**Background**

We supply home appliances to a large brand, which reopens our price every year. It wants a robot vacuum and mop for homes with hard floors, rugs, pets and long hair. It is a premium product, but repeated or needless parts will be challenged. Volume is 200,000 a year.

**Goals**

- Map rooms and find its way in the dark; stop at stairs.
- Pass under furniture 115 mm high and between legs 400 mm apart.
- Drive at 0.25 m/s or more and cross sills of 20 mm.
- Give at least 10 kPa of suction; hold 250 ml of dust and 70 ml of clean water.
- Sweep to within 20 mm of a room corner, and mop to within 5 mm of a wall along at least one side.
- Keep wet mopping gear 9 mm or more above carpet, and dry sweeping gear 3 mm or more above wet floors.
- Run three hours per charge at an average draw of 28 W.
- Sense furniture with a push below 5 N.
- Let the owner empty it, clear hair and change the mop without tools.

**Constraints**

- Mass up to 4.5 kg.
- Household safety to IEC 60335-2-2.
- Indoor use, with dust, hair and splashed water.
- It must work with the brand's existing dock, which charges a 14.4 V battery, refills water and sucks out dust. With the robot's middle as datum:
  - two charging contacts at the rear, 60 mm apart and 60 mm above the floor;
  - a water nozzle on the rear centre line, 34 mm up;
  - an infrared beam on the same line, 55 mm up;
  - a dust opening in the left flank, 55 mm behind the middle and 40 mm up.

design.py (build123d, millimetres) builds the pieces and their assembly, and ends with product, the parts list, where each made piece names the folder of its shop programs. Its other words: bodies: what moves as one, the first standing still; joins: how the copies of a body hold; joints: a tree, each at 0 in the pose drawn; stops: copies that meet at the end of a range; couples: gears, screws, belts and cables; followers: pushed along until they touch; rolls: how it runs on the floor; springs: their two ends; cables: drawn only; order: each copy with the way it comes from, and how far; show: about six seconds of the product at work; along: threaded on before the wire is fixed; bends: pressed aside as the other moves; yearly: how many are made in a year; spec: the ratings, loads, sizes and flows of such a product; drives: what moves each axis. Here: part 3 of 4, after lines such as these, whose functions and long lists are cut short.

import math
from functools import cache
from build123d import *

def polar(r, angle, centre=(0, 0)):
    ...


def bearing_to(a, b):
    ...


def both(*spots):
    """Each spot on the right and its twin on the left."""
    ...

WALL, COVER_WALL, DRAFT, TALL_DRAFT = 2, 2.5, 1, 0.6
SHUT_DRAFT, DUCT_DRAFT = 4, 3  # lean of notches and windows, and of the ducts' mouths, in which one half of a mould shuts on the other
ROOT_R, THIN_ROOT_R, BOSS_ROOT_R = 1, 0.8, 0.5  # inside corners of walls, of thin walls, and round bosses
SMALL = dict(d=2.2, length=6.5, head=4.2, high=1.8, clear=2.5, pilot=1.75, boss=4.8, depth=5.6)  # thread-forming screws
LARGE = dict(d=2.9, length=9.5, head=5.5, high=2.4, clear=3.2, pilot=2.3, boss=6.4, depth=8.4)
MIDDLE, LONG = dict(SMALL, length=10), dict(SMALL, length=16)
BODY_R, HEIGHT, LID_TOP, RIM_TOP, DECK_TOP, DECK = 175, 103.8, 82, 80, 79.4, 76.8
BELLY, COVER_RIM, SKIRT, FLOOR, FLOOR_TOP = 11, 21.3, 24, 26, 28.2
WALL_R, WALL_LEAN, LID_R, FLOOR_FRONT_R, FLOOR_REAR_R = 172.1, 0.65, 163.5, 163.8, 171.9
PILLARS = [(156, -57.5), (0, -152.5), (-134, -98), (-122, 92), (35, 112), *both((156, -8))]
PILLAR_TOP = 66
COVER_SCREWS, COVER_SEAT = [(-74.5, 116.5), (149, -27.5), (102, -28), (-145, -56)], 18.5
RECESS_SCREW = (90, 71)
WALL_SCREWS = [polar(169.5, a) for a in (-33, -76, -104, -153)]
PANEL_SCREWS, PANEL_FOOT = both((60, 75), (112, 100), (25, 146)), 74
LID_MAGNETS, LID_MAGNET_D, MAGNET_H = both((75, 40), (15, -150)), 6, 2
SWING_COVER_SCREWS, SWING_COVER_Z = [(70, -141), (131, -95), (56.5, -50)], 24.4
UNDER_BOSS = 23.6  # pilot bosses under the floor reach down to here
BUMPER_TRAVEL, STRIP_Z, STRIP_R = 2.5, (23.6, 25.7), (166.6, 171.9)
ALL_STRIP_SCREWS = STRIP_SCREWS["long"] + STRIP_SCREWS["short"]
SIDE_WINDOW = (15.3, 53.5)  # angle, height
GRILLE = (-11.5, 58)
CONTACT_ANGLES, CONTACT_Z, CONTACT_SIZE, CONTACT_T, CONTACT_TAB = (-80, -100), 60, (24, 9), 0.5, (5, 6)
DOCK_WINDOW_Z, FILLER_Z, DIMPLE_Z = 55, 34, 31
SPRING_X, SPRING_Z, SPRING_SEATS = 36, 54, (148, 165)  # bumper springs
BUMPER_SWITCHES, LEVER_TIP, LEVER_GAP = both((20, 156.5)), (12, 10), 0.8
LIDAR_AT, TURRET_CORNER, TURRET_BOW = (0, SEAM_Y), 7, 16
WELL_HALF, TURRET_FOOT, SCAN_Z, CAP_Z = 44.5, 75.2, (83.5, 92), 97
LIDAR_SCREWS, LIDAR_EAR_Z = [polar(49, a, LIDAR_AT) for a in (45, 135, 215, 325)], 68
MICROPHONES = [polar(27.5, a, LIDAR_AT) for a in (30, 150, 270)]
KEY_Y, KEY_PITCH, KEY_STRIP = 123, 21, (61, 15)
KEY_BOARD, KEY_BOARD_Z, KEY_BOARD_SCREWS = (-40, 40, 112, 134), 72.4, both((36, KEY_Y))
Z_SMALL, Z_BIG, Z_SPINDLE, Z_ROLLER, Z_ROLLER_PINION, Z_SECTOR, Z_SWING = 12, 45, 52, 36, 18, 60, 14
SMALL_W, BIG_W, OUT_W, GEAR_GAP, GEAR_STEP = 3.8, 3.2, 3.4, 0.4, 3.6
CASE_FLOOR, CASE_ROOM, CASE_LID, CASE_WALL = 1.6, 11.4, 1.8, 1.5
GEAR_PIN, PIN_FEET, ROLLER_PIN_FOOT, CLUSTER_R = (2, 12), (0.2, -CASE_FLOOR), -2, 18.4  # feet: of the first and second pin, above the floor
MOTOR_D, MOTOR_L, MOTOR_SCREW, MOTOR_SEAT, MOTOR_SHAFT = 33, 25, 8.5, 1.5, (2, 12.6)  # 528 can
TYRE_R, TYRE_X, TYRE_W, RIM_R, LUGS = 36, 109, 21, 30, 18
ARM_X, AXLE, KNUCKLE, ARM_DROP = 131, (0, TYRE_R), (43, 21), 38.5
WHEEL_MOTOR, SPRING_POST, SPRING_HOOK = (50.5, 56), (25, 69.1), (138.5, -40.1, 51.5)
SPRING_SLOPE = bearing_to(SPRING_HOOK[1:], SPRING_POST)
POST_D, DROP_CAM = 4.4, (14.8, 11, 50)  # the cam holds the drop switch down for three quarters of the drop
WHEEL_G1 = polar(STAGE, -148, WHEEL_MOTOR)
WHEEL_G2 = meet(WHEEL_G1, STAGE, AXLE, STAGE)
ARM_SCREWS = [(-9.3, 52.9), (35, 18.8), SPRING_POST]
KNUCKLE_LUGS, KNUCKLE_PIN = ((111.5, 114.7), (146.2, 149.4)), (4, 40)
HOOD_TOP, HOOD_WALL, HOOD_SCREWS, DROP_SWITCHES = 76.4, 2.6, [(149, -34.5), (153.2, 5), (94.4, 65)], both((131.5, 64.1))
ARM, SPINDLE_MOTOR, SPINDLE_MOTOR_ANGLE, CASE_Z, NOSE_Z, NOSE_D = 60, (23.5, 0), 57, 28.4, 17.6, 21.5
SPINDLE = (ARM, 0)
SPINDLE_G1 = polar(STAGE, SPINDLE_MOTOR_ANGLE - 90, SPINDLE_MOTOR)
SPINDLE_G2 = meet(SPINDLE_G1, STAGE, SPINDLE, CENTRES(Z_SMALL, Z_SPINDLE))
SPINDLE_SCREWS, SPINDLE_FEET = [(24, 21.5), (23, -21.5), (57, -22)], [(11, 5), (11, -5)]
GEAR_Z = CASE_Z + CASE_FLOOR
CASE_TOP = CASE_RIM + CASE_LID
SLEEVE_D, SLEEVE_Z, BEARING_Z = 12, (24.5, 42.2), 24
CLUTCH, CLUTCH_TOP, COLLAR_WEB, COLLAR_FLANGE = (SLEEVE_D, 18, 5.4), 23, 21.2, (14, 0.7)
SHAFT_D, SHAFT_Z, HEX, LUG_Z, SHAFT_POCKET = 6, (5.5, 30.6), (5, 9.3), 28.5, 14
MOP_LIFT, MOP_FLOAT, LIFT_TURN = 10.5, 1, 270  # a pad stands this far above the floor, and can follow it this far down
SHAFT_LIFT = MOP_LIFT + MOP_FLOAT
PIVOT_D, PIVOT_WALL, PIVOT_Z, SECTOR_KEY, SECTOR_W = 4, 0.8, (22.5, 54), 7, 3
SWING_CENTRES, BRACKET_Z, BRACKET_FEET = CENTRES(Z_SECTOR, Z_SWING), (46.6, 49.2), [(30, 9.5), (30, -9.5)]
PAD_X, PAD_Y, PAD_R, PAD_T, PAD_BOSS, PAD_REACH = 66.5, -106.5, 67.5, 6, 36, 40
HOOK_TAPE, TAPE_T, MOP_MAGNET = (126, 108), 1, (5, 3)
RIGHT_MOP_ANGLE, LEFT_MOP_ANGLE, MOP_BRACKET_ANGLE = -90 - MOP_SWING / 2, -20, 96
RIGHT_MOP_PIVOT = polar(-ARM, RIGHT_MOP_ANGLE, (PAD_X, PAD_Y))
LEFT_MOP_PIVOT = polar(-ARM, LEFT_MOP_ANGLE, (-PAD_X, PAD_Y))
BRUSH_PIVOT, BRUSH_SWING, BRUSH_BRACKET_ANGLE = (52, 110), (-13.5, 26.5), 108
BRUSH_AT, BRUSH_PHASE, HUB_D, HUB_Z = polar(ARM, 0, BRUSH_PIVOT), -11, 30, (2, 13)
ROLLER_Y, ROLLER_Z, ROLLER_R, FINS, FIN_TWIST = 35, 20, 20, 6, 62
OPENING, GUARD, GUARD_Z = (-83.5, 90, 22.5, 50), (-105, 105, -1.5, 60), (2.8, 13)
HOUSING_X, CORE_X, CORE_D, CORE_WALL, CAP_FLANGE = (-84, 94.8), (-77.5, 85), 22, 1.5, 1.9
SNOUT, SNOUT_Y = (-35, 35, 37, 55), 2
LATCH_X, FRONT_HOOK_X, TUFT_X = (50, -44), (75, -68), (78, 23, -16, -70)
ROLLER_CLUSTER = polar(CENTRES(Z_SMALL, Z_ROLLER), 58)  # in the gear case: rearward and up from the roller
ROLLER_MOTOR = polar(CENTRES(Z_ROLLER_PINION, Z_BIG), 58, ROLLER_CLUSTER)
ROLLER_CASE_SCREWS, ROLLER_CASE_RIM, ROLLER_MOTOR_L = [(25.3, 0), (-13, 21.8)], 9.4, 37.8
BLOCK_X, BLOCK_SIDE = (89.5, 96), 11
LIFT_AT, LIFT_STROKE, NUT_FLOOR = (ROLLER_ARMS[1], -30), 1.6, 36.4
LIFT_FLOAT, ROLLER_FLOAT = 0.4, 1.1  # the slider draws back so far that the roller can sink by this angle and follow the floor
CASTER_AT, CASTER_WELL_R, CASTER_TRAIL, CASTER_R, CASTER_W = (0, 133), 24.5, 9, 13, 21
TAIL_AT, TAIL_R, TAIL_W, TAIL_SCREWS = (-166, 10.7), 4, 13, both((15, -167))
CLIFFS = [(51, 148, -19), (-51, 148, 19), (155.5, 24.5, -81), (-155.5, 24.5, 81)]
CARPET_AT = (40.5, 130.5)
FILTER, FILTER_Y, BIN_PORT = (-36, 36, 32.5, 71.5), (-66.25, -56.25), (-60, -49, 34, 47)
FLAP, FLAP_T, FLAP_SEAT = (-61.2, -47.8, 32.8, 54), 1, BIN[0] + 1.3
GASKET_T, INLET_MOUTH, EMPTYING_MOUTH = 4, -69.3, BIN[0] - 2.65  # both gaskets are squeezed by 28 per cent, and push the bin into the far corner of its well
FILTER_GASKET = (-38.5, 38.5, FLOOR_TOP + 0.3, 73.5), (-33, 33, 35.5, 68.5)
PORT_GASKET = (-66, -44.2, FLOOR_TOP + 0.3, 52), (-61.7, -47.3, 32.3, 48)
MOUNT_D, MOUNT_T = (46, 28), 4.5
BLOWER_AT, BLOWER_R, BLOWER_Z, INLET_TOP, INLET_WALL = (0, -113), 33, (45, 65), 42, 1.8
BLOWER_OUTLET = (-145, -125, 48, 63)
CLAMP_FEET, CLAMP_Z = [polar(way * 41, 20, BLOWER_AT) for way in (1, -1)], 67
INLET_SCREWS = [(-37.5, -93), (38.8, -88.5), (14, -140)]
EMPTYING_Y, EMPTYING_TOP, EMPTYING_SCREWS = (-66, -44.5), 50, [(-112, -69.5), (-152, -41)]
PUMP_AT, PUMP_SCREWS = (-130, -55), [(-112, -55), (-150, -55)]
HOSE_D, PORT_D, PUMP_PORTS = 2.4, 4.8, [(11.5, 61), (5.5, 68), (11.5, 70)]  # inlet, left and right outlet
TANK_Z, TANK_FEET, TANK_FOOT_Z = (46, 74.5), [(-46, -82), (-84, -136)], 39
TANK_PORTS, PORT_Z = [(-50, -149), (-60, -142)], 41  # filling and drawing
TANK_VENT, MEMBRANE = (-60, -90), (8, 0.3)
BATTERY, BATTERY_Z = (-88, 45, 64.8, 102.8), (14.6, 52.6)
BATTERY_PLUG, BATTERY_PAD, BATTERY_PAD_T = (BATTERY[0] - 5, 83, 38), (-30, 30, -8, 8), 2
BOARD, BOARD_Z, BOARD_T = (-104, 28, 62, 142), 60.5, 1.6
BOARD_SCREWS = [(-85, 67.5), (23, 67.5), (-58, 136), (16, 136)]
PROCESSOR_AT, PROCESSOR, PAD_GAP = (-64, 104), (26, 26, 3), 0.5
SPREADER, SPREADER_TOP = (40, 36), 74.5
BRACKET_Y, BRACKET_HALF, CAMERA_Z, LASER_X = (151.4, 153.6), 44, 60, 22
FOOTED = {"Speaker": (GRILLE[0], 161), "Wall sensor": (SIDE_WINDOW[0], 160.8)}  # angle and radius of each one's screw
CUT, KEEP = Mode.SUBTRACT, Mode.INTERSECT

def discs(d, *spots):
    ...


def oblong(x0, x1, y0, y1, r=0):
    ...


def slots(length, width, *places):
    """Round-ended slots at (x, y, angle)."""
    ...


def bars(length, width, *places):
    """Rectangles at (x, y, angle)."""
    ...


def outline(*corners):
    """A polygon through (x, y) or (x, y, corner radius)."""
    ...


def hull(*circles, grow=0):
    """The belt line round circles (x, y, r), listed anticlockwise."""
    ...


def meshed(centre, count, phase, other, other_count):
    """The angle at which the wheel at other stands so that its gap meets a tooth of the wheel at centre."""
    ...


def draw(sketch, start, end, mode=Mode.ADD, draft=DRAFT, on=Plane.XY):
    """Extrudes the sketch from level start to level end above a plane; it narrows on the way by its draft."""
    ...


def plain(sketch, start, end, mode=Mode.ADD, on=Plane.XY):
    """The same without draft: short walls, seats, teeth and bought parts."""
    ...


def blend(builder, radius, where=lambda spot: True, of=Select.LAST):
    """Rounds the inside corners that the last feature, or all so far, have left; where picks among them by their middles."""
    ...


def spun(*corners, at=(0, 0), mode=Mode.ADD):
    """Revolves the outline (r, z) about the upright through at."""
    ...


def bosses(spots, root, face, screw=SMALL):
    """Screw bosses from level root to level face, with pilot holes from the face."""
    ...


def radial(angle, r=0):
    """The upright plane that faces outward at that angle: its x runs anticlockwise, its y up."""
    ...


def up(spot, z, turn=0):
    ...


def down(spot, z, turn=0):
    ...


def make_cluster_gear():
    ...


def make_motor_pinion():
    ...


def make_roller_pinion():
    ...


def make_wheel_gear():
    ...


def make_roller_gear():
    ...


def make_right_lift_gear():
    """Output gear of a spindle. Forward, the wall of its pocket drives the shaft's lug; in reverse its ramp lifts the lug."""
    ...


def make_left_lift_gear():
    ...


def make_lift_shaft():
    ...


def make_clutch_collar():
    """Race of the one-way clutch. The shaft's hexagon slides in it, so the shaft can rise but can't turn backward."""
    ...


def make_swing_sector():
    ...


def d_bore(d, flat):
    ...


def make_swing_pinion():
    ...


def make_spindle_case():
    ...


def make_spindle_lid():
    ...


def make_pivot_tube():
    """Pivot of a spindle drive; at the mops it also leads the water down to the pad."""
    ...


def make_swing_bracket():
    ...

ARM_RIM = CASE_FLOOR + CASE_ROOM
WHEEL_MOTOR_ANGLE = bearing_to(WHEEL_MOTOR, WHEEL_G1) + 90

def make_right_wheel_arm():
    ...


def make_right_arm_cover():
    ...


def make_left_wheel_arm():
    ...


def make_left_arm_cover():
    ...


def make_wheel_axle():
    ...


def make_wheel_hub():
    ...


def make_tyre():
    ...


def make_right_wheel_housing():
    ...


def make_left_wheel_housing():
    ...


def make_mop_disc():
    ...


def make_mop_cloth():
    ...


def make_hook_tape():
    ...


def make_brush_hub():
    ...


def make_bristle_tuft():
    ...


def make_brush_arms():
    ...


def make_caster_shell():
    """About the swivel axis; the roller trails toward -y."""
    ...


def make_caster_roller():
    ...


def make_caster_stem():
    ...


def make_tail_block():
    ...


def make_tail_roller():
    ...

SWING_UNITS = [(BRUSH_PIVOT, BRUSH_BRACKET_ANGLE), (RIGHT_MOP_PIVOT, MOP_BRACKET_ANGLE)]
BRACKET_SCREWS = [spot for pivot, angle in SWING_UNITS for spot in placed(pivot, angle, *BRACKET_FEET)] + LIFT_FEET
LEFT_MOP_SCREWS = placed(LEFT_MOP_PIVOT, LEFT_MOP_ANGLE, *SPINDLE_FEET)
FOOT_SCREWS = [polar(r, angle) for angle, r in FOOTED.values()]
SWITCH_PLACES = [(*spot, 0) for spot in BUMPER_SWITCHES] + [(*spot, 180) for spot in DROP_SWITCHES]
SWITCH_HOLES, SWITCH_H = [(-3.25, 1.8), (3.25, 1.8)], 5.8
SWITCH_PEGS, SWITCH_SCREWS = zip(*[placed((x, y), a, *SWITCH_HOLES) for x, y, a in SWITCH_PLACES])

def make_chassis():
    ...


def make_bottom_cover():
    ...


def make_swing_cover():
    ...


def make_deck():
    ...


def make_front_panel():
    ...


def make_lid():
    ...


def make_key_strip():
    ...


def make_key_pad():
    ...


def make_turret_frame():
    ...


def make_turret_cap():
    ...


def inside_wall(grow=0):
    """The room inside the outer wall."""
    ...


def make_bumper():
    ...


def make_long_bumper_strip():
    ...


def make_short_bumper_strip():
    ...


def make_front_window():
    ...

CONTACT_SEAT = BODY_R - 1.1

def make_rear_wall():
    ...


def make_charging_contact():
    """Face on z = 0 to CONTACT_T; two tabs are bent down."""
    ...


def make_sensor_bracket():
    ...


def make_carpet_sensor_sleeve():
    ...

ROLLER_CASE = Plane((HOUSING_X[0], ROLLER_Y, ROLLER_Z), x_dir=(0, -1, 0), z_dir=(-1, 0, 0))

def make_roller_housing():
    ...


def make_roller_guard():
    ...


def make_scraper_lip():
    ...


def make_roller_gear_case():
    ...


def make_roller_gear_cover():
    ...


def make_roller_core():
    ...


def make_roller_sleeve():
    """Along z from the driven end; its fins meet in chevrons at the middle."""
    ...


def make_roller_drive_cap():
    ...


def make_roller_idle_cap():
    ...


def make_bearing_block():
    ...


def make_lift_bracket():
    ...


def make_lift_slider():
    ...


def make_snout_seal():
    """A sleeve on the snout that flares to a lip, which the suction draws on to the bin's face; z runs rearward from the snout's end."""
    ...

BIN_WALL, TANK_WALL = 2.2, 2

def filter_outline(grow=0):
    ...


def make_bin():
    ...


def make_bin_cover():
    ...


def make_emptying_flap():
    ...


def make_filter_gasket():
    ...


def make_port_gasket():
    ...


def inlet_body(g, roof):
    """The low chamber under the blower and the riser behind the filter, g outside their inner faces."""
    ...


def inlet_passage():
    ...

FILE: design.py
def make_inlet_duct():
    mouth, high = INLET_MOUTH, FILTER_GASKET[0][3]
    with BuildPart() as duct:
        add(inlet_body(INLET_WALL, high))
        plain([hull((*spot, 3.6), (*polar(7, bearing_to(spot, (0, -105)), spot), 3.7)) for spot in INLET_SCREWS], FLOOR_TOP, FLOOR_TOP + WALL)
        add(inlet_passage(), mode=CUT)
        draw(oblong(-50, 50, mouth, -50), high, FLOOR_TOP, CUT, 0.5)
        plain(discs(29, BLOWER_AT) + discs(SMALL["clear"], *INLET_SCREWS), FLOOR_TOP, INLET_TOP, CUT)
    return duct.part


def make_blower_mount():
    """The foam ring on which the blower stands and seals; the same ring lies under the clamp."""
    with BuildPart() as ring:
        plain(discs(MOUNT_D[0]) - discs(MOUNT_D[1]), 0, MOUNT_T)
    return ring.part


def make_clamp_ring():
    with BuildPart() as ring:
        plain(discs(50) + slots(90, 8, (0, 0, 0)), 0, WALL)
        plain(discs(33) + bars(74, 1.6, (0, 0, 0)) + bars(48, 1.6, (0, 0, 90)), WALL, 5)
        draw(discs(29.6), 5, 0, CUT)
        plain(discs(SMALL["clear"], (41, 0), (-41, 0)), 0, WALL, CUT)
    return ring.part


def exhaust_section(x, g, wide=0, high=0):
    y0, y1, z0, z1 = BLOWER_OUTLET
    return Plane.YZ.offset(x) * oblong(y0 - g - 0.5 * wide, y1 + g + wide, z0 - g - 0.1 * high, z1 + g + high, 2 + g)


def exhaust_passage():
    with BuildPart() as passage:
        loft([exhaust_section(32, 0.03), exhaust_section(39, 0.1), exhaust_section(135, 0.1, 14, 8)], ruled=True)
    return passage.part


def make_exhaust_duct():
    """A horn from the blower's outlet, cut off along the rear wall."""
    with BuildPart() as duct:
        loft([exhaust_section(32, 1.7), exhaust_section(39, 1.77), exhaust_section(135, 1.8, 14, 8)], ruled=True)
        add(exhaust_passage(), mode=CUT)
        add(inside_wall(-0.7), mode=KEEP)
    return duct.part


def emptying_passage():
    (y0, y1), start, window = EMPTYING_Y, EMPTYING_MOUTH, PORT_GASKET[1]
    with BuildPart() as passage:
        draw(oblong(-180, start - 1.9, y0 + 1.5, y1 - 1.5), FLOOR_TOP, EMPTYING_TOP - 1.7, draft=DUCT_DRAFT)
        fillet(passage.edges().group_by(Axis.Z)[-1].filter_by(Axis.X), THIN_ROOT_R)
        draw(oblong(start - 6, start + 5, window[0] - 0.7, window[1] + 0.7), FLOOR_TOP, EMPTYING_TOP - 1.7, draft=DUCT_DRAFT)
    return passage.part


def make_emptying_duct():
    (y0, y1), start = EMPTYING_Y, EMPTYING_MOUTH
    with BuildPart() as duct:
        draw(oblong(-180, start + 5, y0, y1), FLOOR_TOP, EMPTYING_TOP)
        plain([hull((*spot, 3.4), (spot[0], spot[1] + math.copysign(4, -55 - spot[1]), 3.5)) for spot in EMPTYING_SCREWS], FLOOR_TOP, FLOOR_TOP + WALL)
        add(emptying_passage(), mode=CUT)
        draw(discs(2 * FLOOR_REAR_R - 0.6) & oblong(-180, start, -90, -20), FLOOR_TOP, 60, KEEP, TALL_DRAFT)
        bosses(PUMP_SCREWS, EMPTYING_TOP, EMPTYING_TOP + 5)
        plain(discs(SMALL["clear"], *EMPTYING_SCREWS), FLOOR_TOP, FLOOR_TOP + WALL, CUT)
    return duct.part


def tank_outline(g=0):
    corners = [(-39, -73), (-82.5, -73), (-82.5, -112), (-104, -114), (-113, -123), (-82, -146), (-44, -160), (-44, -119), (-39, -114)]
    with BuildSketch() as sketch:
        add(outline(*[(*corner, 3.5) for corner in corners]))
        offset(amount=g) if g else None
    return sketch.sketch


def make_tank():
    low, top = TANK_Z
    with BuildPart() as tank:
        draw(tank_outline(), top, low, draft=TALL_DRAFT)
        draw(tank_outline(-TANK_WALL), top, low + TANK_WALL, CUT, TALL_DRAFT)
        blend(tank, ROOT_R)
        bosses(TANK_FEET, low, TANK_FOOT_Z)
        draw(discs(PORT_D, *TANK_PORTS), low, PORT_Z)
        draw(discs(HOSE_D, *TANK_PORTS), PORT_Z, low + TANK_WALL, CUT)  # the polyurethane hoses are bonded into these cones
    return tank.part


def make_tank_lid():
    top = TANK_Z[1]
    with BuildPart() as lid:
        plain(tank_outline(), top, top + TANK_WALL)
        plain(tank_outline(-TANK_WALL - 0.05) - tank_outline(-TANK_WALL - 1.2), top, top - 1.5)
        plain(discs(2, TANK_VENT), top, top + TANK_WALL, CUT)
    return lid.part


def circuit_board(corners, holes):
    with BuildPart() as board:
        plain(outline(*corners) - discs(2.4, *holes), 0, BOARD_T)
    return board.part


BOARD_CORNERS = [(BOARD[0], BOARD[2] + 12), (BOARD[0] + 12, BOARD[2]), (BOARD[1], BOARD[2]), (BOARD[1], BOARD[3]), (-70, BOARD[3]), (BOARD[0], BOARD[3] - 30)]
KEY_BOARD_CORNERS = [(KEY_BOARD[0], KEY_BOARD[2]), (KEY_BOARD[1] - 22, KEY_BOARD[2]), (KEY_BOARD[1], KEY_BOARD[2] + 6), (KEY_BOARD[1], KEY_BOARD[3] - 6),
                     (KEY_BOARD[1] - 12, KEY_BOARD[3]), (KEY_BOARD[0], KEY_BOARD[3])]


def make_main_board():
    return circuit_board(BOARD_CORNERS, BOARD_SCREWS)


def make_battery_pad():
    with BuildPart() as pad:
        plain(oblong(*BATTERY_PAD, 2), 0, BATTERY_PAD_T)
    return pad.part


def make_processor_module():
    length, width, high = PROCESSOR
    with BuildPart() as module:
        plain(bars(length, width, (0, 0, 0)), 0, 0.8)
        plain(bars(length - 3, width - 3, (0, 0, 0)), 0.8, high)  # shield can
    return module.part


def make_thermal_pad():
    with BuildPart() as pad:
        plain(bars(PROCESSOR[0] - 4, PROCESSOR[1] - 4, (0, 0, 0)), 0, PAD_GAP)
    return pad.part


SPREADER_Z = BOARD_Z + BOARD_T + PROCESSOR[2] + PAD_GAP


def spreader_corners(fins=9, fin=1.8, base=3):
    """The extrusion's section, in y and z."""
    half, high = SPREADER[1] / 2, SPREADER_TOP - SPREADER_Z
    starts = [half - k * (2 * half - fin) / (fins - 1) for k in range(fins)]
    comb = [corner for y in starts for corner in ((y, base), (y, high), (y - fin, high), (y - fin, base))]
    return [(-half, 0), (half, 0), *comb[1:-1]]


def make_heat_spreader():
    with BuildPart() as spreader:
        plain(outline(*spreader_corners()), -SPREADER[0] / 2, SPREADER[0] / 2, on=Plane.YZ)
    return spreader.part


def make_key_board():
    return circuit_board(KEY_BOARD_CORNERS, KEY_BOARD_SCREWS)


# ---------------------------------------------------------------- springs

# wire, outer diameter, active coils, free length, fitted length
BRUSH_SPRING = (0.3, 3.4, 24, 37.5, SLEEVE_Z[1] + 0.2 - SHAFT_POCKET)
MOP_SPRING = (0.4, 3.4, 32, 36.5, BRUSH_SPRING[4] - SHAFT_LIFT)  # with its own weight a pad presses with 3 N
BUMPER_SPRING = (0.45, 5.6, 9, 21, SPRING_SEATS[1] - SPRING_SEATS[0])
ARM_SPRING = (0.55, 6, 40, 32.5, math.dist(SPRING_HOOK[1:], SPRING_POST) - POST_D / 2 - 0.1)  # close wound; presses a wheel down with 6 to 7 N, and stays taut at full drop; its hooks are left out


def coil(wire, outer, coils, free, fitted):
    with BuildPart() as spring:
        plain(discs(outer) - discs(outer - 2 * wire), 0, fitted)
    return spring.part


def make_brush_spring():
    return coil(*BRUSH_SPRING)


def make_mop_spring():
    return coil(*MOP_SPRING)


def make_bumper_spring():
    return coil(*BUMPER_SPRING)


def make_arm_spring():
    return coil(*ARM_SPRING)


# ---------------------------------------------------------------- bought parts


def pan_screw(d, length, head, high, tip=0, **_):
    point = [(0.2 * d / 2, -length), (d / 2, tip - length)] if tip else [(0.38 * d, -length), (d / 2, 0.12 * d - length)]
    with BuildPart() as screw:
        spun((0, -length), *point, (d / 2, 0), (head / 2, 0), (head / 2, 0.55 * high), (0.33 * head, high), (0, high))
        plain(bars(0.55 * head, 0.14 * head, (0, 0, 0), (0, 0, 90)), high, 0.45 * high, CUT)
    return screw.part


def make_small_screw():
    return pan_screw(**SMALL, tip=0.8 * SMALL["d"])


def make_large_screw():
    return pan_screw(**LARGE, tip=0.8 * LARGE["d"])


def make_middle_screw():
    return pan_screw(**MIDDLE, tip=0.8 * MIDDLE["d"])


def make_long_screw():
    return pan_screw(**LONG, tip=0.8 * LONG["d"])


def make_motor_screw():
    return pan_screw(2.5, 4, 5, 2.1)


def make_micro_motor_screw():
    return pan_screw(1.6, 3, 3.2, 1.3)


def rod(d, length, ease=0.1):
    with BuildPart() as pin:
        spun((0, 0), (d / 2 - ease * d, 0), (d / 2, ease * d), (d / 2, length - ease * d), (d / 2 - ease * d, length), (0, length))
    return pin.part


def ring(bore, outside, width):
    with BuildPart() as race:
        plain(discs(outside) - discs(bore), 0, width)
    return race.part


def bearing_rings(bore, outside, width):
    split = bore + 0.31 * (outside - bore)
    return ring(bore, split, width), ring(split + 0.1, outside, width)


def can_motor(d, length, boss, apart, shaft, encoder=False):
    """Its face lies on z = 0, the shaft points to +z. A small board on its two terminals takes the lead."""
    with BuildPart() as motor:
        spun((shaft / 2 + 0.02, -3), (shaft / 2 + 0.02, boss[1]), (boss[0] / 2, boss[1]), (boss[0] / 2, 0), (d / 2, 0, 0.9), (d / 2, 2 - length), (d / 2 - 0.5, 2 - length), (d / 2 - 0.5, -length),
             (3.5, -length), (3.5, -length - 1.6), (0, -length - 1.6), (0, -3))
        plain(bars(0.5, 2.2, (0, 0.33 * d, 90), (0, -0.33 * d, 90)), -length, -length - 3)  # terminals
        plain(discs(26) if encoder else slots(0.8 * d, 9, (0, 0, 90)), -length - 1, -length - 2.2)
        plain(discs(14 if encoder else 8), -length - 2.2, -length - (4.4 if encoder else 5.4))  # cap of the encoder's magnet, or socket
        plain(discs(2.5, (apart, 0), (-apart, 0)), 0, -3, CUT)
    return motor.part


def motor_shaft(d, length):
    with BuildPart() as shaft:
        spun((0, -2.9), (d / 2, -2.9), (d / 2, length - 0.2), (d / 2 - 0.2, length), (0, length))
    return shaft.part


def make_spindle_motor():
    return can_motor(MOTOR_D, MOTOR_L, (6.2, 1.5), MOTOR_SCREW, MOTOR_SHAFT[0])


def make_wheel_motor():
    return can_motor(MOTOR_D, MOTOR_L, (6.2, 1.5), MOTOR_SCREW, MOTOR_SHAFT[0], encoder=True)


def make_roller_motor():
    return can_motor(27.7, ROLLER_MOTOR_L, (10, 2), 8, 2.3)


def make_micro_motor():
    with BuildPart() as motor:
        plain(bars(12, 10, (0, 0, 0)), 0, -9)
        plain(discs(12) & bars(12, 10, (0, 0, 0)), -9, -24)
        plain(discs(4), 0, 0.8)
        plain(bars(12, 10, (0, 0, 0)), -24, -25)  # encoder board
        plain(discs(9), -25, -27)
        plain(discs(3.04), 0.8, -3, CUT)
        plain(discs(1.6, (4.5, 0), (-4.5, 0)), 0, -2.4, CUT)
    return motor.part


def make_micro_motor_shaft():
    with BuildPart() as shaft:
        plain(discs(3), -2.9, 2)
        plain(d_bore(3, 2.5), 2, 10)
    return shaft.part


def make_lead_screw():
    return motor_shaft(3, 10.5)


def make_lidar_base():
    motor = polar(52, -12)
    with BuildPart() as base:
        spun((0, LIDAR_EAR_Z + 2), (42, LIDAR_EAR_Z + 2), (42, TURRET_FOOT), (31, TURRET_FOOT), (31, DECK + 1), (6, DECK + 1), (6, DECK + 8), (0, DECK + 8))
        ears = [(x - LIDAR_AT[0], y - LIDAR_AT[1]) for x, y in LIDAR_SCREWS]
        plain([hull((*ear, 4), (ear[0] * 0.7, ear[1] * 0.7, 5)) for ear in ears], LIDAR_EAR_Z, LIDAR_EAR_Z + 2)
        plain(hull((*motor, 11), (motor[0] / 2, motor[1] / 2, 16)), LIDAR_EAR_Z + 2, TURRET_FOOT - 0.5)  # belt guard
        plain(discs(24.4, motor), LIDAR_EAR_Z + 2, 57)  # its motor
        plain(discs(LARGE["clear"], *ears), LIDAR_EAR_Z, LIDAR_EAR_Z + 2, CUT)
        plain(discs(5, (0, 34)), LIDAR_EAR_Z, TURRET_FOOT, CUT)  # way of the microphones' lead
    return base.part


def make_lidar_rotor():
    with BuildPart() as rotor:
        spun((6.05, DECK + 1.1), (29, DECK + 1.1), (28.5, 98.8, 2), (0, 98.8), (0, DECK + 8.2), (6.05, DECK + 8.2))
        plain(discs(7.6, (-9, sum(SCAN_Z) / 2)) + discs(5, (10, sum(SCAN_Z) / 2)), 22, 30, CUT, on=radial(0))  # receiver and laser
    return rotor.part


def make_blower():
    (low, top), (y0, y1, z0, z1), y = BLOWER_Z, BLOWER_OUTLET, BLOWER_AT[1]
    with BuildPart() as blower:
        spun((0, INLET_TOP - 1), (13.9, INLET_TOP - 1), (13.9, low), (BLOWER_R, low, 6), (BLOWER_R, top - 1, 6), (13.9, top - 1), (13.9, top + 8), (0, top + 8))
        plain(oblong(y0 - y, y1 - y, z0, z1, 2), 0, 38, on=Plane.YZ)
        plain(bars(22, 18, (0, 0, 0)), top + 8, top + 9.4)  # driver board
        spun((0, INLET_TOP - 1), (12.4, INLET_TOP - 1), (12.4, low + 2), (BLOWER_R - 1.6, low + 2, 4.4), (BLOWER_R - 1.6, top - 3, 4.4), (2.03, top - 3), (2.03, top + 5), (0, top + 5), mode=CUT)
        plain(oblong(y0 - y + 1.6, y1 - y - 1.5, z0 + 1.5, z1 - 1.5, 1), 0, 38, CUT, on=Plane.YZ)
    return blower.part


def make_impeller():
    low, top = BLOWER_Z
    with BuildPart() as impeller:
        spun((0, low + 6), (3, low + 6), (7, top - 5.4), (25, top - 5.4), (25, top - 4.2), (2, top - 4.2), (2, top + 4.9), (0, top + 4.9))
        plain(bars(17, 0.8, *[(*polar(16.5, a), a - 40) for a in range(0, 360, 40)]), top - 5.4, low + 4)
    return impeller.part


def make_pump():
    seat = EMPTYING_TOP + 5
    with BuildPart() as pump:
        plain(oblong(-23, 21.5, -8, 8, 3), seat, seat + 1.6)
        plain(discs(17, (0, seat + 9.8)), -16, 2, on=Plane.YZ)
        plain(oblong(-9, 9, seat + 1, seat + 19, 3), 2, 14.5, on=Plane.YZ)
        plain(discs(PORT_D, *PUMP_PORTS) - discs(HOSE_D, *PUMP_PORTS), 8, 14, on=radial(-90))
        plain(discs(SMALL["clear"], *[(x - PUMP_AT[0], 0) for x, _ in PUMP_SCREWS]), seat, seat + 1.6, CUT)
    return pump.part


def make_battery():
    x0, x1, y0, y1 = BATTERY
    with BuildPart() as pack:
        plain(oblong(y0, y1, *BATTERY_Z, 9), x0 + 1, x1 - 1, on=Plane.YZ)
        plain(bars(12, 9, (*BATTERY_PLUG[1:], 0)), x0 + 1, BATTERY_PLUG[0], on=Plane.YZ)  # socket
    return pack.part


def make_filter():
    with BuildPart() as element:
        plain(filter_outline(), *FILTER_Y, on=radial(90))
        for face, way in zip(FILTER_Y, (1, -1)):  # pleats
            plain([outline((x - 1.6, face - way), (x + 1.6, face - way), (x, face + 7.5 * way)) for x in [k * 4 - 30 + way for k in range(16)]], FILTER[2] + 4, FILTER[3] - 4, CUT)
    return element.part


def make_cliff_sensor():
    with BuildPart() as sensor:
        plain(slots(21.8, 11.4, (0, 0, 0)), UNDER_BOSS - 0.15, FLOOR - 0.05)
        plain(slots(19.6, 9.6, (0, 0, 0)), 18, UNDER_BOSS - 0.15)
        with Locations((-4.4, 0, 19), (4.4, 0, 19)):
            Sphere(3.6)
    return sensor.part


def make_carpet_sensor():
    with BuildPart() as can:
        spun((0, 13.6), (6.2, 13.6), (7, 12.8), (8, 12.8), (8, 24), (0, 24))
    return can.part


def footed(sketch, front, depth):
    """A boxed unit that faces +x, on a foot with one screw at the origin."""
    plain(sketch, front - depth, front, on=Plane.YZ)
    plain(oblong(-3, front, -3.4, 3.4), FLOOR_TOP, FLOOR_TOP + WALL)
    plain(oblong(3, front, -3.4, 3.4), FLOOR_TOP, sketch.bounding_box().min.Y + 2)
    plain(discs(SMALL["clear"]), FLOOR_TOP, FLOOR_TOP + WALL, CUT)


def make_speaker():
    with BuildPart() as speaker:
        footed(oblong(-15, 15, GRILLE[1] - 15, GRILLE[1] + 14, 8), 10, 7)
        draw(discs(24, (0, GRILLE[1] - 0.5)), 10, 8.6, CUT, 60, Plane.YZ)  # cone
    return speaker.part


def make_wall_sensor():
    z = SIDE_WINDOW[1]
    with BuildPart() as sensor:
        footed(oblong(-13, 13, z - 17, z + 16, 6), 9, 6)
        plain(discs(9, (0, z + 7), (0, z - 7)), 9, 7.8, CUT, on=Plane.YZ)
    return sensor.part

def make_dock_receiver():
    """Along z, out of the rear wall."""
    with BuildPart() as receiver:
        plain(oblong(-13, 13, -6, 6, 3), -5, 0)
        plain(slots(21.9, 7.9, (0, 0, 0)), 0, 2.2)
    return receiver.part


def make_filler_valve():
    """Along z, out of the rear wall."""
    with BuildPart() as valve:
        spun((1, 0), (HOSE_D / 2, 0), (HOSE_D / 2, -4), (PORT_D / 2, -4), (PORT_D / 2, 0), (5, 0), (5, 1.2), (3.95, 1.2), (3.95, 3.4), (2.2, 3.4), (1, 1.6))
    return valve.part


def make_switch():
    with BuildPart() as switch:
        plain(oblong(-6.4, 6.4, 0, 6.5) - discs(2.4, *SWITCH_HOLES), 0, SWITCH_H)
        plain(oblong(-5.7, -5.4, 2, 6.5), 1, 4.8, CUT)  # holds the lever's tail
        plain(oblong(-6.4, 6.4, -1, 0), 0.6, 5.2)  # its lead is potted here
    return switch.part


def make_switch_lever():
    with BuildPart() as lever:
        plain(outline((-5.7, 2), (-5.4, 2), (-5.4, 7), (LEVER_TIP[0] + 0.1, LEVER_TIP[1] - 0.3), LEVER_TIP, (-5.7, 7.25)), 1, 4.8)
    return lever.part


def make_camera():
    with BuildPart() as camera:
        plain(bars(13.9, 13.9, (0, 0, 0)), 0, 8.6)
        spun((0, 8.6), (4, 8.6), (4, 14), (2.6, 14), (2.2, 13.2), (0, 13.6))
    return camera.part


def make_microphone_board():
    with BuildPart() as board:
        capsules = [(x - LIDAR_AT[0], y - LIDAR_AT[1]) for x, y in MICROPHONES]
        plain(discs(60), 0, 1)
        plain(bars(3, 3, *[(*spot, bearing_to((0, 0), spot)) for spot in capsules]), 0, -1)
        plain(discs(1, *capsules), 1, -0.5, CUT)  # sound ports
    return board.part


def make_guard_tuft():
    with BuildPart() as tuft:
        plain(bars(8, 5, (0, 0, 0)), 0, -0.6)
        plain(bars(1.1, 5, *[(k * 1.7, 0, 0) for k in range(-2, 3)]), -0.6, -1.6)  # so short that the raised module clears a wet floor by over 3 mm
    return tuft.part


# ---------------------------------------------------------------- assembly


def at_wall(angle, r, z):
    return Location(radial(angle, r)) * Pos(0, z)


def train(frame, floor, out, count, second, first, motor):
    """Places of a three-stage train, with its teeth in mesh."""
    turn_2 = meshed(out, count, 0, second, Z_SMALL)
    turn_1 = meshed(second, Z_BIG, turn_2, first, Z_SMALL)
    low = floor + GEAR_GAP
    return dict(frame=frame, out=frame * up(out, low), motor=motor,
                clusters=[frame * up(first, low + GEAR_STEP, turn_1), frame * up(second, low, turn_2)],
                pins=[frame * up(spot, floor + foot) for spot, foot in zip((first, second), PIN_FEET)],
                pinion=frame * up(motor, floor + CASE_ROOM - GEAR_GAP - OUT_W, meshed(first, Z_BIG, turn_1, motor, Z_SMALL)))


def wheel_train(side):
    flip = lambda spot: (side * spot[0], spot[1])
    frame = Location(Plane((side * ARM_X, 0, 0), x_dir=(0, side, 0), z_dir=(side, 0, 0)))
    return dict(train(frame, CASE_FLOOR, AXLE, Z_BIG, *map(flip, (WHEEL_G2, WHEEL_G1, WHEEL_MOTOR))), side=side, flip=flip, turn=side * WHEEL_MOTOR_ANGLE)


WHEELS = [wheel_train(1), wheel_train(-1)]
SPINDLE_POSES = [(BRUSH_PIVOT, 0), (RIGHT_MOP_PIVOT, RIGHT_MOP_ANGLE), (LEFT_MOP_PIVOT, LEFT_MOP_ANGLE)]
SPINDLES = [train(up(pivot, 0, angle), GEAR_Z, SPINDLE, Z_SPINDLE, SPINDLE_G2, SPINDLE_G1, SPINDLE_MOTOR) for pivot, angle in SPINDLE_POSES]
SPINDLE_AXES = [s["frame"] * up(SPINDLE, 0) for s in SPINDLES]
SHAFTS = [SPINDLE_AXES[0], *[axis * up((0, 0), SHAFT_LIFT, hand * LIFT_TURN) for axis, hand in zip(SPINDLE_AXES[1:], (1, -1))]]
PADS = [shaft * Pos(0, 0, -MOP_FLOAT) for shaft in SHAFTS[1:]]
COLLARS = [SHAFTS[0], *[shaft * Pos(0, 0, -SHAFT_LIFT) for shaft in SHAFTS[1:]]]
SECTOR_ANGLES = [0, RIGHT_MOP_ANGLE + 90]
SWING_MOTORS = [polar(SWING_CENTRES, angle, pivot) for pivot, angle in SWING_UNITS]
SWING_TURNS = [meshed(pivot, Z_SECTOR, angle, motor, Z_SWING) for (pivot, _), angle, motor in zip(SWING_UNITS, SECTOR_ANGLES, SWING_MOTORS)]
MICRO_MOTORS = [down(at, BRACKET_Z[1], angle) for at, angle in zip([*SWING_MOTORS, LIFT_AT], (BRUSH_BRACKET_ANGLE, MOP_BRACKET_ANGLE, 90))]
CASE = Location(ROLLER_CASE)
ROLLER_TURN = meshed((0, 0), Z_ROLLER, 0, ROLLER_CLUSTER, Z_SMALL)
ROLLER_AXIS = Location(Plane((0, ROLLER_Y, ROLLER_Z), x_dir=(0, 1, 0), z_dir=(1, 0, 0)))
CASTER_AXLE = Location(Plane((0, CASTER_AT[1] - CASTER_TRAIL, CASTER_R), x_dir=(0, 1, 0), z_dir=(1, 0, 0)))
TAIL_AXLE = Location(Plane((0, *TAIL_AT), x_dir=(0, 1, 0), z_dir=(1, 0, 0)))
AHEAD = Location(radial(90))
BRUSH = up(BRUSH_AT, 0, BRUSH_PHASE)

if __name__ == "__main__":
    small, large, motor_screw = make_small_screw(), make_large_screw(), make_motor_screw()
    cluster, gear_pin, spindle_shaft = make_cluster_gear(), rod(*GEAR_PIN), motor_shaft(*MOTOR_SHAFT)
    wheel_rings, sleeve_rings, idle_rings = bearing_rings(6, 13, 5), bearing_rings(SLEEVE_D, 18, 4), bearing_rings(3, 7, 3)
    copies = lambda piece, places: [place * piece for place in places]
    sleeve_bearings = [axis * Pos(0, 0, BEARING_Z) for axis in SPINDLE_AXES] + [CASE * Pos(0, 0, -2.6)]
    wheel_motors = [w["frame"] * up(w["motor"], 0, w["turn"]) for w in WHEELS]
    spindle_motors = [s["frame"] * down(SPINDLE_MOTOR, CASE_TOP, SPINDLE_MOTOR_ANGLE) for s in SPINDLES]
    roller_motor = CASE * up(ROLLER_MOTOR, 0, 148)
    wheel_hubs = [w["frame"] * up(AXLE, TYRE_X - ARM_X) for w in WHEELS]
    switches = [up((x, y), FLOOR_TOP, a) for x, y, a in SWITCH_PLACES]
    switches[2] *= Pos(0, 0, SWITCH_H) * Rot(0, 180, 0)  # the right drop switch lies on its other side, so that both levers point outward
    assembly = Compound(children=[
        Location() * make_chassis(),  # Chassis-1
        Location() * make_bottom_cover(),  # Bottom cover-1
        Location() * make_swing_cover(),  # Swing cover-1
        Location() * make_rear_wall(),  # Rear wall-1
        Location() * make_deck(),  # Deck-1
        Location() * make_front_panel(),  # Front panel-1
        Location() * make_lid(),  # Lid-1
        up((0, KEY_Y), 0) * make_key_strip(),  # Key strip-1
        *copies(make_key_pad(), [up(spot, KEY_BOARD_Z + BOARD_T) for spot in both((KEY_PITCH / 2, KEY_Y))]),  # Key pad
        up(LIDAR_AT, 0) * make_turret_frame(),  # Turret frame-1
        up(LIDAR_AT, 0) * make_turret_cap(),  # Turret cap-1
        Location() * make_bumper(),  # Bumper-1
        Location() * make_long_bumper_strip(),  # Long bumper strip-1
        Location() * make_short_bumper_strip(),  # Short bumper strip-1
        Location() * make_front_window(),  # Front window-1
        Location() * make_sensor_bracket(),  # Sensor bracket-1
        *copies(make_bumper_spring(), [AHEAD * up(spot, SPRING_SEATS[0]) for spot in both((SPRING_X, SPRING_Z))]),  # Bumper spring
        *copies(rod(LID_MAGNET_D, MAGNET_H, 0.03), [up(spot, z) for z in (DECK_TOP - 2 * MAGNET_H - 0.4, DECK_TOP - MAGNET_H) for spot in LID_MAGNETS]),  # Lid magnet
        *copies(large, [down(spot, PILLAR_TOP - 2) for spot in PILLARS]),  # Deck screw
        *copies(large, [down(spot, COVER_SEAT) for spot in COVER_SCREWS]),  # Cover screw
        *copies(large, [down(spot, LIDAR_EAR_Z) for spot in LIDAR_SCREWS]),  # Lidar screw
        *copies(small, [down(RECESS_SCREW, COVER_RIM)] + [down(spot, SWING_COVER_Z) for spot in SWING_COVER_SCREWS]),  # Belly screw
        *copies(small, [down(spot, FLOOR) for spot in WALL_SCREWS]),  # Wall screw
        *copies(small, [down(spot, PANEL_FOOT - 1.6) for spot in PANEL_SCREWS]),  # Panel screw
        *copies(small, [down(spot, STRIP_Z[0]) for spot in ALL_STRIP_SCREWS]),  # Strip screw

        WHEELS[0]["frame"] * make_right_wheel_arm(),  # Right wheel arm-1
        WHEELS[1]["frame"] * make_left_wheel_arm(),  # Left wheel arm-1
        WHEELS[0]["frame"] * make_right_arm_cover(),  # Right arm cover-1
        WHEELS[1]["frame"] * make_left_arm_cover(),  # Left arm cover-1
        Location() * make_right_wheel_housing(),  # Right wheel housing-1
        Location() * make_left_wheel_housing(),  # Left wheel housing-1
        *copies(make_wheel_motor(), wheel_motors),  # Wheel motor
        *copies(spindle_shaft, wheel_motors),  # Wheel motor shaft
        *copies(make_wheel_gear(), [w["out"] for w in WHEELS]),  # Wheel gear
        *copies(make_wheel_axle(), [w["frame"] * up(AXLE, 0) for w in WHEELS]),  # Wheel axle
        *copies(wheel_rings[0], [w["frame"] * up(AXLE, -3.6) for w in WHEELS]),  # Wheel bearing inner
        *copies(wheel_rings[1], [w["frame"] * up(AXLE, -3.6) for w in WHEELS]),  # Wheel bearing outer
        *copies(make_wheel_hub(), wheel_hubs),  # Wheel hub
        *copies(make_tyre(), wheel_hubs),  # Tyre
        *copies(rod(*KNUCKLE_PIN), [w["frame"] * up(w["flip"](KNUCKLE), KNUCKLE_LUGS[0][0] - 1 - ARM_X) for w in WHEELS]),  # Knuckle pin
        *copies(make_arm_spring(), [AHEAD * up((-w["side"] * SPRING_HOOK[0], SPRING_HOOK[2]), SPRING_HOOK[1]) * Rot(-SPRING_SLOPE, 0, 0) for w in WHEELS]),  # Arm spring
        *copies(small, [w["frame"] * up(w["flip"](spot), ARM_RIM + CASE_LID) for w in WHEELS for spot in ARM_SCREWS]),  # Arm screw
        *copies(small, [up(spot, FLOOR_TOP + WALL) for spot in both(*HOOD_SCREWS)]),  # Housing screw

        *copies(cluster, [place for t in WHEELS + SPINDLES for place in t["clusters"]] + [CASE * up(ROLLER_CLUSTER, CASE_FLOOR + GEAR_GAP, ROLLER_TURN)]),  # Cluster gear
        *copies(gear_pin, [place for t in WHEELS + SPINDLES for place in t["pins"]] + [CASE * up(ROLLER_CLUSTER, ROLLER_PIN_FOOT)]),  # Gear pin
        *copies(make_motor_pinion(), [t["pinion"] for t in WHEELS + SPINDLES]),  # Motor pinion
        *copies(motor_screw, [motor * Pos(way * apart, 0, MOTOR_SEAT) for motor, apart in [(m, MOTOR_SCREW) for m in wheel_motors + spindle_motors] + [(roller_motor, 8)] for way in (1, -1)]),  # Motor screw

        *copies(make_spindle_case(), [s["frame"] for s in SPINDLES]),  # Spindle case
        *copies(make_spindle_lid(), [s["frame"] for s in SPINDLES]),  # Spindle lid
        *copies(make_spindle_motor(), spindle_motors),  # Spindle motor
        *copies(spindle_shaft, spindle_motors),  # Spindle motor shaft
        *copies(make_right_lift_gear(), SPINDLE_AXES[:2]),  # Right lift gear
        SPINDLE_AXES[2] * make_left_lift_gear(),  # Left lift gear-1
        *copies(make_lift_shaft(), SHAFTS),  # Lift shaft
        SHAFTS[0] * Pos(0, 0, SHAFT_POCKET) * make_brush_spring(),  # Brush spring-1
        *copies(make_mop_spring(), [shaft * Pos(0, 0, SHAFT_POCKET) for shaft in SHAFTS[1:]]),  # Mop spring
        *copies(ring(*CLUTCH), [axis * Pos(0, 0, CLUTCH_TOP - CLUTCH[2]) for axis in SPINDLE_AXES]),  # One-way clutch
        *copies(make_clutch_collar(), COLLARS),  # Clutch collar
        *copies(sleeve_rings[0], sleeve_bearings),  # Sleeve bearing inner
        *copies(sleeve_rings[1], sleeve_bearings),  # Sleeve bearing outer
        *copies(small, [s["frame"] * up(spot, CASE_TOP) for s in SPINDLES for spot in SPINDLE_SCREWS]),  # Case screw
        *copies(small, [down(spot, CASE_Z - WALL) for spot in LEFT_MOP_SCREWS]),  # Foot screw
        *copies(make_pivot_tube(), [up(pivot, PIVOT_Z[0]) for pivot, _ in SPINDLE_POSES]),  # Pivot tube
        *copies(make_swing_sector(), [up(pivot, 0, angle) for (pivot, _), angle in zip(SWING_UNITS, SECTOR_ANGLES)]),  # Swing sector
        *copies(make_swing_bracket(), [up(pivot, 0, angle) for pivot, angle in SWING_UNITS]),  # Swing bracket
        *copies(make_micro_motor(), MICRO_MOTORS[:2]),  # Swing motor
        *copies(make_micro_motor_shaft(), [down(at, BRACKET_Z[1], turn) for at, turn in zip(SWING_MOTORS, SWING_TURNS)]),  # Swing motor shaft
        *copies(make_swing_pinion(), [down(at, BRACKET_Z[0] - 0.2, turn) for at, turn in zip(SWING_MOTORS, SWING_TURNS)]),  # Swing pinion
        *copies(make_micro_motor_screw(), [motor * Pos(way * 4.5, 0, BRACKET_Z[1] - BRACKET_Z[0] - 1.4) for motor in MICRO_MOTORS for way in (1, -1)]),  # Micro motor screw
        *copies(small, [up(spot, BRACKET_Z[0] + WALL) for spot in BRACKET_SCREWS]),  # Bracket screw

        *copies(make_mop_disc(), PADS),  # Mop disc
        *copies(make_hook_tape(), [pad * Pos(0, 0, PAD_T - TAPE_T) for pad in PADS]),  # Hook tape
        *copies(make_mop_cloth(), [up(spot, MOP_LIFT, turn) for spot, turn in zip(both((PAD_X, PAD_Y)), (0, 3))]),  # Mop cloth
        *copies(rod(*MOP_MAGNET, 0.03), [shaft * Pos(0, 0, SHAFT_Z[0] - MOP_MAGNET[1]) for shaft in SHAFTS[1:]]),  # Mop magnet
        up(BRUSH_AT, 0) * make_brush_hub(),  # Brush hub-1
        BRUSH * make_brush_arms(),  # Brush arms-1
        *copies(make_bristle_tuft(), [BRUSH * Rot(0, 0, turn) for turn in (0, 120, 240)]),  # Bristle tuft
        down(BRUSH_AT, SHAFT_Z[0] - 1.2) * motor_screw,  # Brush screw-1

        Location() * make_roller_housing(),  # Roller housing-1
        Location() * make_roller_guard(),  # Roller guard-1
        Location() * make_scraper_lip(),  # Scraper lip-1
        *copies(make_guard_tuft(), [up((x, 11.5), GUARD_Z[0]) for x in TUFT_X]),  # Guard tuft
        Location(radial(-90, -SNOUT_Y)) * Pos(0, SNOUT[2]) * Rot(-TALL_DRAFT, 0, 0) * Pos(0, -SNOUT[2]) * make_snout_seal(),  # Snout seal-1
        CASE * make_roller_gear_case(),  # Roller gear case-1
        CASE * make_roller_gear_cover(),  # Roller gear cover-1
        roller_motor * make_roller_motor(),  # Roller motor-1
        roller_motor * motor_shaft(2.3, 12),  # Roller motor shaft-1
        CASE * up(ROLLER_MOTOR, ROLLER_CASE_RIM - GEAR_GAP - OUT_W, meshed(ROLLER_CLUSTER, Z_BIG, ROLLER_TURN, ROLLER_MOTOR, Z_ROLLER_PINION)) * make_roller_pinion(),  # Roller pinion-1
        CASE * Pos(0, 0, CASE_FLOOR + GEAR_GAP) * make_roller_gear(),  # Roller gear-1
        *copies(make_long_screw(), [CASE * up(spot, ROLLER_CASE_RIM + CASE_FLOOR) for spot in ROLLER_CASE_SCREWS]),  # Gear case screw
        ROLLER_AXIS * Pos(0, 0, CORE_X[0]) * make_roller_core(),  # Roller core-1
        ROLLER_AXIS * up((0, 0), CORE_X[0], 20) * make_roller_sleeve(),  # Roller sleeve-1
        ROLLER_AXIS * down((0, 0), CORE_X[0]) * make_roller_drive_cap(),  # Roller drive cap-1
        ROLLER_AXIS * Pos(0, 0, CORE_X[1]) * make_roller_idle_cap(),  # Roller idle cap-1
        ROLLER_AXIS * Pos(0, 0, CORE_X[1] - 3.5) * rod(3, 12),  # Roller pin-1
        ROLLER_AXIS * Pos(0, 0, BLOCK_X[0]) * idle_rings[0],  # Idle bearing inner-1
        ROLLER_AXIS * Pos(0, 0, BLOCK_X[0]) * idle_rings[1],  # Idle bearing outer-1
        ROLLER_AXIS * Pos(0, 0, BLOCK_X[0]) * make_bearing_block(),  # Bearing block-1
        up(LIFT_AT, 0) * make_lift_bracket(),  # Lift bracket-1
        up(LIFT_AT, 0) * make_lift_slider(),  # Lift slider-1
        MICRO_MOTORS[2] * make_micro_motor(),  # Lift motor-1
        MICRO_MOTORS[2] * make_lead_screw(),  # Lead screw-1

        up(CASTER_AT, 0) * make_caster_shell(),  # Caster shell-1
        up(CASTER_AT, 0) * make_caster_stem(),  # Caster stem-1
        CASTER_AXLE * make_caster_roller(),  # Caster roller-1
        CASTER_AXLE * Pos(0, 0, -15) * rod(3, 30),  # Caster axle-1
        Location() * make_tail_block(),  # Tail block-1
        TAIL_AXLE * make_tail_roller(),  # Tail roller-1
        TAIL_AXLE * Pos(0, 0, -10) * rod(2, 20),  # Tail axle-1
        *copies(small, [up(spot, FLOOR_TOP) for spot in TAIL_SCREWS]),  # Tail screw

        Location() * make_bin(),  # Bin-1
        Location() * make_bin_cover(),  # Bin cover-1
        Location() * make_filter(),  # Filter-1
        Location(radial(0, FLAP_SEAT - FLAP_T)) * make_emptying_flap(),  # Emptying flap-1
        Location(radial(0, EMPTYING_MOUTH)) * make_port_gasket(),  # Port gasket-1
        Location(radial(-90, -INLET_MOUTH - GASKET_T)) * make_filter_gasket(),  # Filter gasket-1
        Location() * make_inlet_duct(),  # Inlet duct-1
        *copies(make_blower_mount(), [up(BLOWER_AT, z) for z in (INLET_TOP, CLAMP_Z - MOUNT_T)]),  # Blower mount
        up(BLOWER_AT, 0) * make_blower(),  # Blower-1
        up(BLOWER_AT, 0) * make_impeller(),  # Blower impeller-1
        up(BLOWER_AT, CLAMP_Z, 20) * make_clamp_ring(),  # Clamp ring-1
        Location() * make_exhaust_duct(),  # Exhaust duct-1
        Location() * make_emptying_duct(),  # Emptying duct-1
        *copies(small, [up(spot, FLOOR_TOP + WALL) for spot in INLET_SCREWS + EMPTYING_SCREWS] + [up(spot, CLAMP_Z + WALL) for spot in CLAMP_FEET]),  # Duct screw
        Location() * make_tank(),  # Tank-1
        Location() * make_tank_lid(),  # Tank lid-1
        down(TANK_VENT, TANK_Z[1]) * rod(*MEMBRANE, 0.01),  # Vent membrane-1
        up(PUMP_AT, 0) * make_pump(),  # Pump-1
        at_wall(-90, WALL_R - 1.15, FILLER_Z) * make_filler_valve(),  # Filler valve-1
        *copies(small, [down(spot, TANK_FOOT_Z - 1.6) for spot in TANK_FEET]),  # Tank screw
        *copies(small, [up(spot, EMPTYING_TOP + 6.6) for spot in PUMP_SCREWS]),  # Pump screw

        Location() * make_battery(),  # Battery-1
        up((sum(BATTERY[:2]) / 2, sum(BATTERY[2:]) / 2), BATTERY_Z[1]) * make_battery_pad(),  # Battery pad-1
        Pos(0, 0, BOARD_Z) * make_main_board(),  # Main board-1
        up(PROCESSOR_AT, BOARD_Z + BOARD_T) * make_processor_module(),  # Processor module-1
        up(PROCESSOR_AT, SPREADER_Z - PAD_GAP) * make_thermal_pad(),  # Thermal pad-1
        up(PROCESSOR_AT, SPREADER_Z) * make_heat_spreader(),  # Heat spreader-1
        Pos(0, 0, KEY_BOARD_Z) * make_key_board(),  # Key board-1
        *copies(small, [up(spot, BOARD_Z + BOARD_T) for spot in BOARD_SCREWS] + [down(spot, KEY_BOARD_Z) for spot in KEY_BOARD_SCREWS]),  # Board screw
        *copies(make_charging_contact(), [at_wall(angle, CONTACT_SEAT, CONTACT_Z) for angle in CONTACT_ANGLES]),  # Charging contact
        up(LIDAR_AT, 0) * make_lidar_base(),  # Lidar base-1
        up(LIDAR_AT, 0) * make_lidar_rotor(),  # Lidar rotor-1
        up(LIDAR_AT, HEIGHT - 2.9) * make_microphone_board(),  # Microphone board-1
        AHEAD * up((0, CAMERA_Z), BRACKET_Y[1] - 2.2) * make_camera(),  # Camera-1
        *copies(rod(8, 15, 0.04), [AHEAD * up(spot, BRACKET_Y[1] - 5) for spot in both((LASER_X, CAMERA_Z))]),  # Line laser
        AHEAD * up((0, CAMERA_Z - 15), BRACKET_Y[0]) * rod(6, 12, 0.2),  # Lamp-1
        *copies(make_cliff_sensor(), [up((x, y), 0, a) for x, y, a in CLIFFS]),  # Cliff sensor
        up(CARPET_AT, 0) * make_carpet_sensor(),  # Carpet sensor-1
        up(CARPET_AT, 0) * make_carpet_sensor_sleeve(),  # Carpet sensor sleeve-1
        up(FOOT_SCREWS[0], 0, FOOTED["Speaker"][0]) * make_speaker(),  # Speaker-1
        up(FOOT_SCREWS[1], 0, FOOTED["Wall sensor"][0]) * make_wall_sensor(),  # Wall sensor-1
        *copies(small, [up(spot, FLOOR_TOP + WALL) for spot in FOOT_SCREWS]),  # Unit screw
        at_wall(-90, WALL_R - 0.25, DOCK_WINDOW_Z) * make_dock_receiver(),  # Dock receiver-1
        *copies(make_switch(), switches),  # Switch
        *copies(make_switch_lever(), switches),  # Switch lever
        *copies(make_middle_screw(), [up(spot, FLOOR_TOP + SWITCH_H) for spot in SWITCH_SCREWS]),  # Switch screw
    ])


# ---------------------------------------------------------------- product


def made(material, finish, *names, **more):
    return {name: {"folder": name.lower().replace(" ", "_"), "material": material, "finish": finish, **more} for name in names}


def bought(what, *names, **more):
    return {name: {"bought": what, **more} for name in names}


def tapped(d, pitch, apart, depth):
    return [{"male": False, "d": d, "pitch": pitch, "from": [way * apart, 0, 0], "to": [way * apart, 0, -depth]} for way in (1, -1)]


def n(piece, *numbers):
    """Names of copies: n("Pin", 1, 2) or n("Pin", *range(1, 5))."""
    return [f"{piece}-{k}" for k in numbers or (1,)]


def every(piece, count, start=1):
    return n(piece, *range(start, start + count))


def ones(*pieces):
    return [f"{piece}-1" for piece in pieces]


BLACK, GREY, WHITE, SMOKED = "#262628 plastic", "#4a4a4c plastic", "white plastic", "#101014 plastic"
MOTOR_528 = "brushed DC motor 528, 14.4 V, 10500 rpm, 0.007 N m, stall 2.4 A, with knurled shaft, suppression board and socket"
WHEEL_528 = "brushed DC motor 528 with magnetic encoder, 14.4 V, 7000 rpm, 0.007 N m, stall 1.6 A, with knurled shaft and suppression capacitors"
MOTOR_385 = "brushed DC motor 385, 12 V, 9500 rpm, 0.008 N m, with knurled shaft, suppression board and socket"
SWING_N20 = "micro metal gear motor N20 with encoder, 12 V, 30 rpm, 0.06 N m"
LIFT_N20 = "micro metal gear motor N20 with encoder and M3 lead screw, 12 V, 200 rpm, 0.015 N m"
LIDAR = "triangulation lidar unit 5 V 2 W, 330 rpm, with motor, belt and optical encoder"
BLOWER = "brushless motor with centrifugal blower and driver, 14.4 V 70 W, 12 kPa"
SWITCH = "sealed subminiature microswitch with lever and two-core lead, 13 x 6, 3 A"

pieces = {
    **made("PC-ABS V0", BLACK, "Chassis", "Bottom cover"),  # these enclose the battery
    **made("PC-ABS", BLACK, "Rear wall", "Deck", "Front panel", "Lid", "Right wheel housing", "Left wheel housing", "Roller housing", "Roller guard", "Tail block"),
    **made("ABS", BLACK, "Wheel hub", "Inlet duct", "Exhaust duct", "Emptying duct", "Clamp ring"),
    **made("ABS", SMOKED, "Swing cover"),
    **made("ABS", GREY, "Mop disc"),
    **made("PC-ABS", BLACK, "Bumper", "Long bumper strip", "Short bumper strip", "Turret frame", "Turret cap", "Sensor bracket", "Brush hub"),
    **made("PC", SMOKED, "Key strip"),
    **made("PC", "clear", "Front window"),
    **made("ABS", "clear", "Bin", "Bin cover"),
    **made("PA6-GF30", BLACK, "Right wheel arm", "Left wheel arm", "Right arm cover", "Left arm cover", "Spindle case", "Spindle lid", "Swing bracket", "Lift bracket",
           "Roller gear case", "Roller gear cover", "Roller drive cap", "Roller idle cap"),
    **made("acetal (POM)", WHITE, "Cluster gear", "Wheel gear", "Roller gear", "Right lift gear", "Left lift gear", "Swing sector"),
    **made("acetal (POM)", WHITE, "Lift slider", threads=[{"male": False, "d": 3, "pitch": 0.5, "from": [0, 0, BRACKET_Z[0] - LIFT_FLOAT], "to": [0, 0, NUT_FLOOR + 1.5]}]),
    **made("acetal (POM)", BLACK, "Caster shell", "Bearing block"),
    **made("PA6", WHITE, "Motor pinion", "Roller pinion", "Swing pinion"),
    **made("PA6", BLACK, "Caster roller", "Tail roller"),
    **made("ABS", WHITE, "Tank", "Tank lid"),
    **made("TPU", "#303032 rubber", "Tyre"),
    **made("TPE", "#303032 rubber", "Brush arms", "Roller sleeve"),
    **made("rubber EPDM", "#5a5a5c rubber", "Scraper lip"),
    **made("rubber EPDM", "black rubber", "Carpet sensor sleeve"),
    **made("rubber EPDM", "black rubber", "Emptying flap", flexible=True),
    **made("silicone", "black rubber", "Snout seal", flexible=True),
    **made("foam", "dark grey foam", "Filter gasket", "Port gasket", "Blower mount", "Battery pad"),
    **made("foam", "dark grey foam", "Key pad", flexible=True),
    **made("fabric", "#cfcfcf fabric", "Mop cloth"),
    **made("fabric", "#303032 fabric", "Hook tape"),
    **made("cold-heading steel C10C", "zinc steel", "Wheel axle", "Caster stem"),
    **made("stainless steel 420", "steel", "Lift shaft", threads=[{"male": False, "d": 2.5, "pitch": 0.45, "from": [0, 0, SHAFT_Z[0]], "to": [0, 0, SHAFT_Z[0] + 4.5]}]),
    **made("tool steel O1", "steel", "Clutch collar"),
    **made("stainless steel 304", "steel", "Pivot tube", "Brush spring", "Mop spring"),
    **made("spring steel", "steel", "Arm spring", "Bumper spring"),
    **made("aluminium 6063-T6", "aluminium", "Roller core", "Heat spreader"),
    **made("brass C260", "gold", "Charging contact"),
    **made("FR4", "green", "Main board", "Key board"),

    **bought("TAPPING 2.9x9.5", "Deck screw", "Cover screw", "Lidar screw", finish="blackened steel"),
    **bought("TAPPING 2.2x6.5", "Belly screw", "Wall screw", "Panel screw", "Strip screw", "Arm screw", "Housing screw", "Case screw", "Foot screw", "Bracket screw", "Tail screw",
             "Duct screw", "Tank screw", "Pump screw", "Board screw", "Unit screw", finish="blackened steel"),
    **bought("TAPPING 2.2x10", "Switch screw"), **bought("TAPPING 2.2x16", "Gear case screw"),
    **bought("ISO7045 M2.5x4", "Motor screw", "Brush screw", finish="blackened steel"),  # with a nylon locking patch
    **bought("ISO7045 M1.6x3", "Micro motor screw"),  # with a nylon locking patch
    **{name: {"bought": f"steel pin {size}, knurled at one end for plastics", "material": "steel", "finish": "steel"}
       for name, size in (("Gear pin", "2 x 12"), ("Knuckle pin", "4 x 40"), ("Caster axle", "3 x 30"), ("Roller pin", "3 x 12"), ("Tail axle", "2 x 20"))},
    **bought("MAGNET 6x2", "Lid magnet"), **bought("MAGNET 5x3", "Mop magnet"),
    **bought("one-way roller clutch 12 x 18 x 5.4 with knurled outside, 0.7 N m", "One-way clutch", material="steel", finish="steel", grams=3.5),  # the left mop's lies the other way up
    **bought("BEARING 686", "Wheel bearing inner", "Wheel bearing outer"), **bought("BEARING 683", "Idle bearing inner", "Idle bearing outer"),
    **bought("ball bearing 6701-2RS, 12 x 18 x 4", "Sleeve bearing inner", "Sleeve bearing outer", material="steel", finish="steel", grams=1.6),
    **bought(WHEEL_528, "Wheel motor", material="steel", finish="zinc steel", grams=72, threads=tapped(2.5, 0.45, MOTOR_SCREW, 3)),
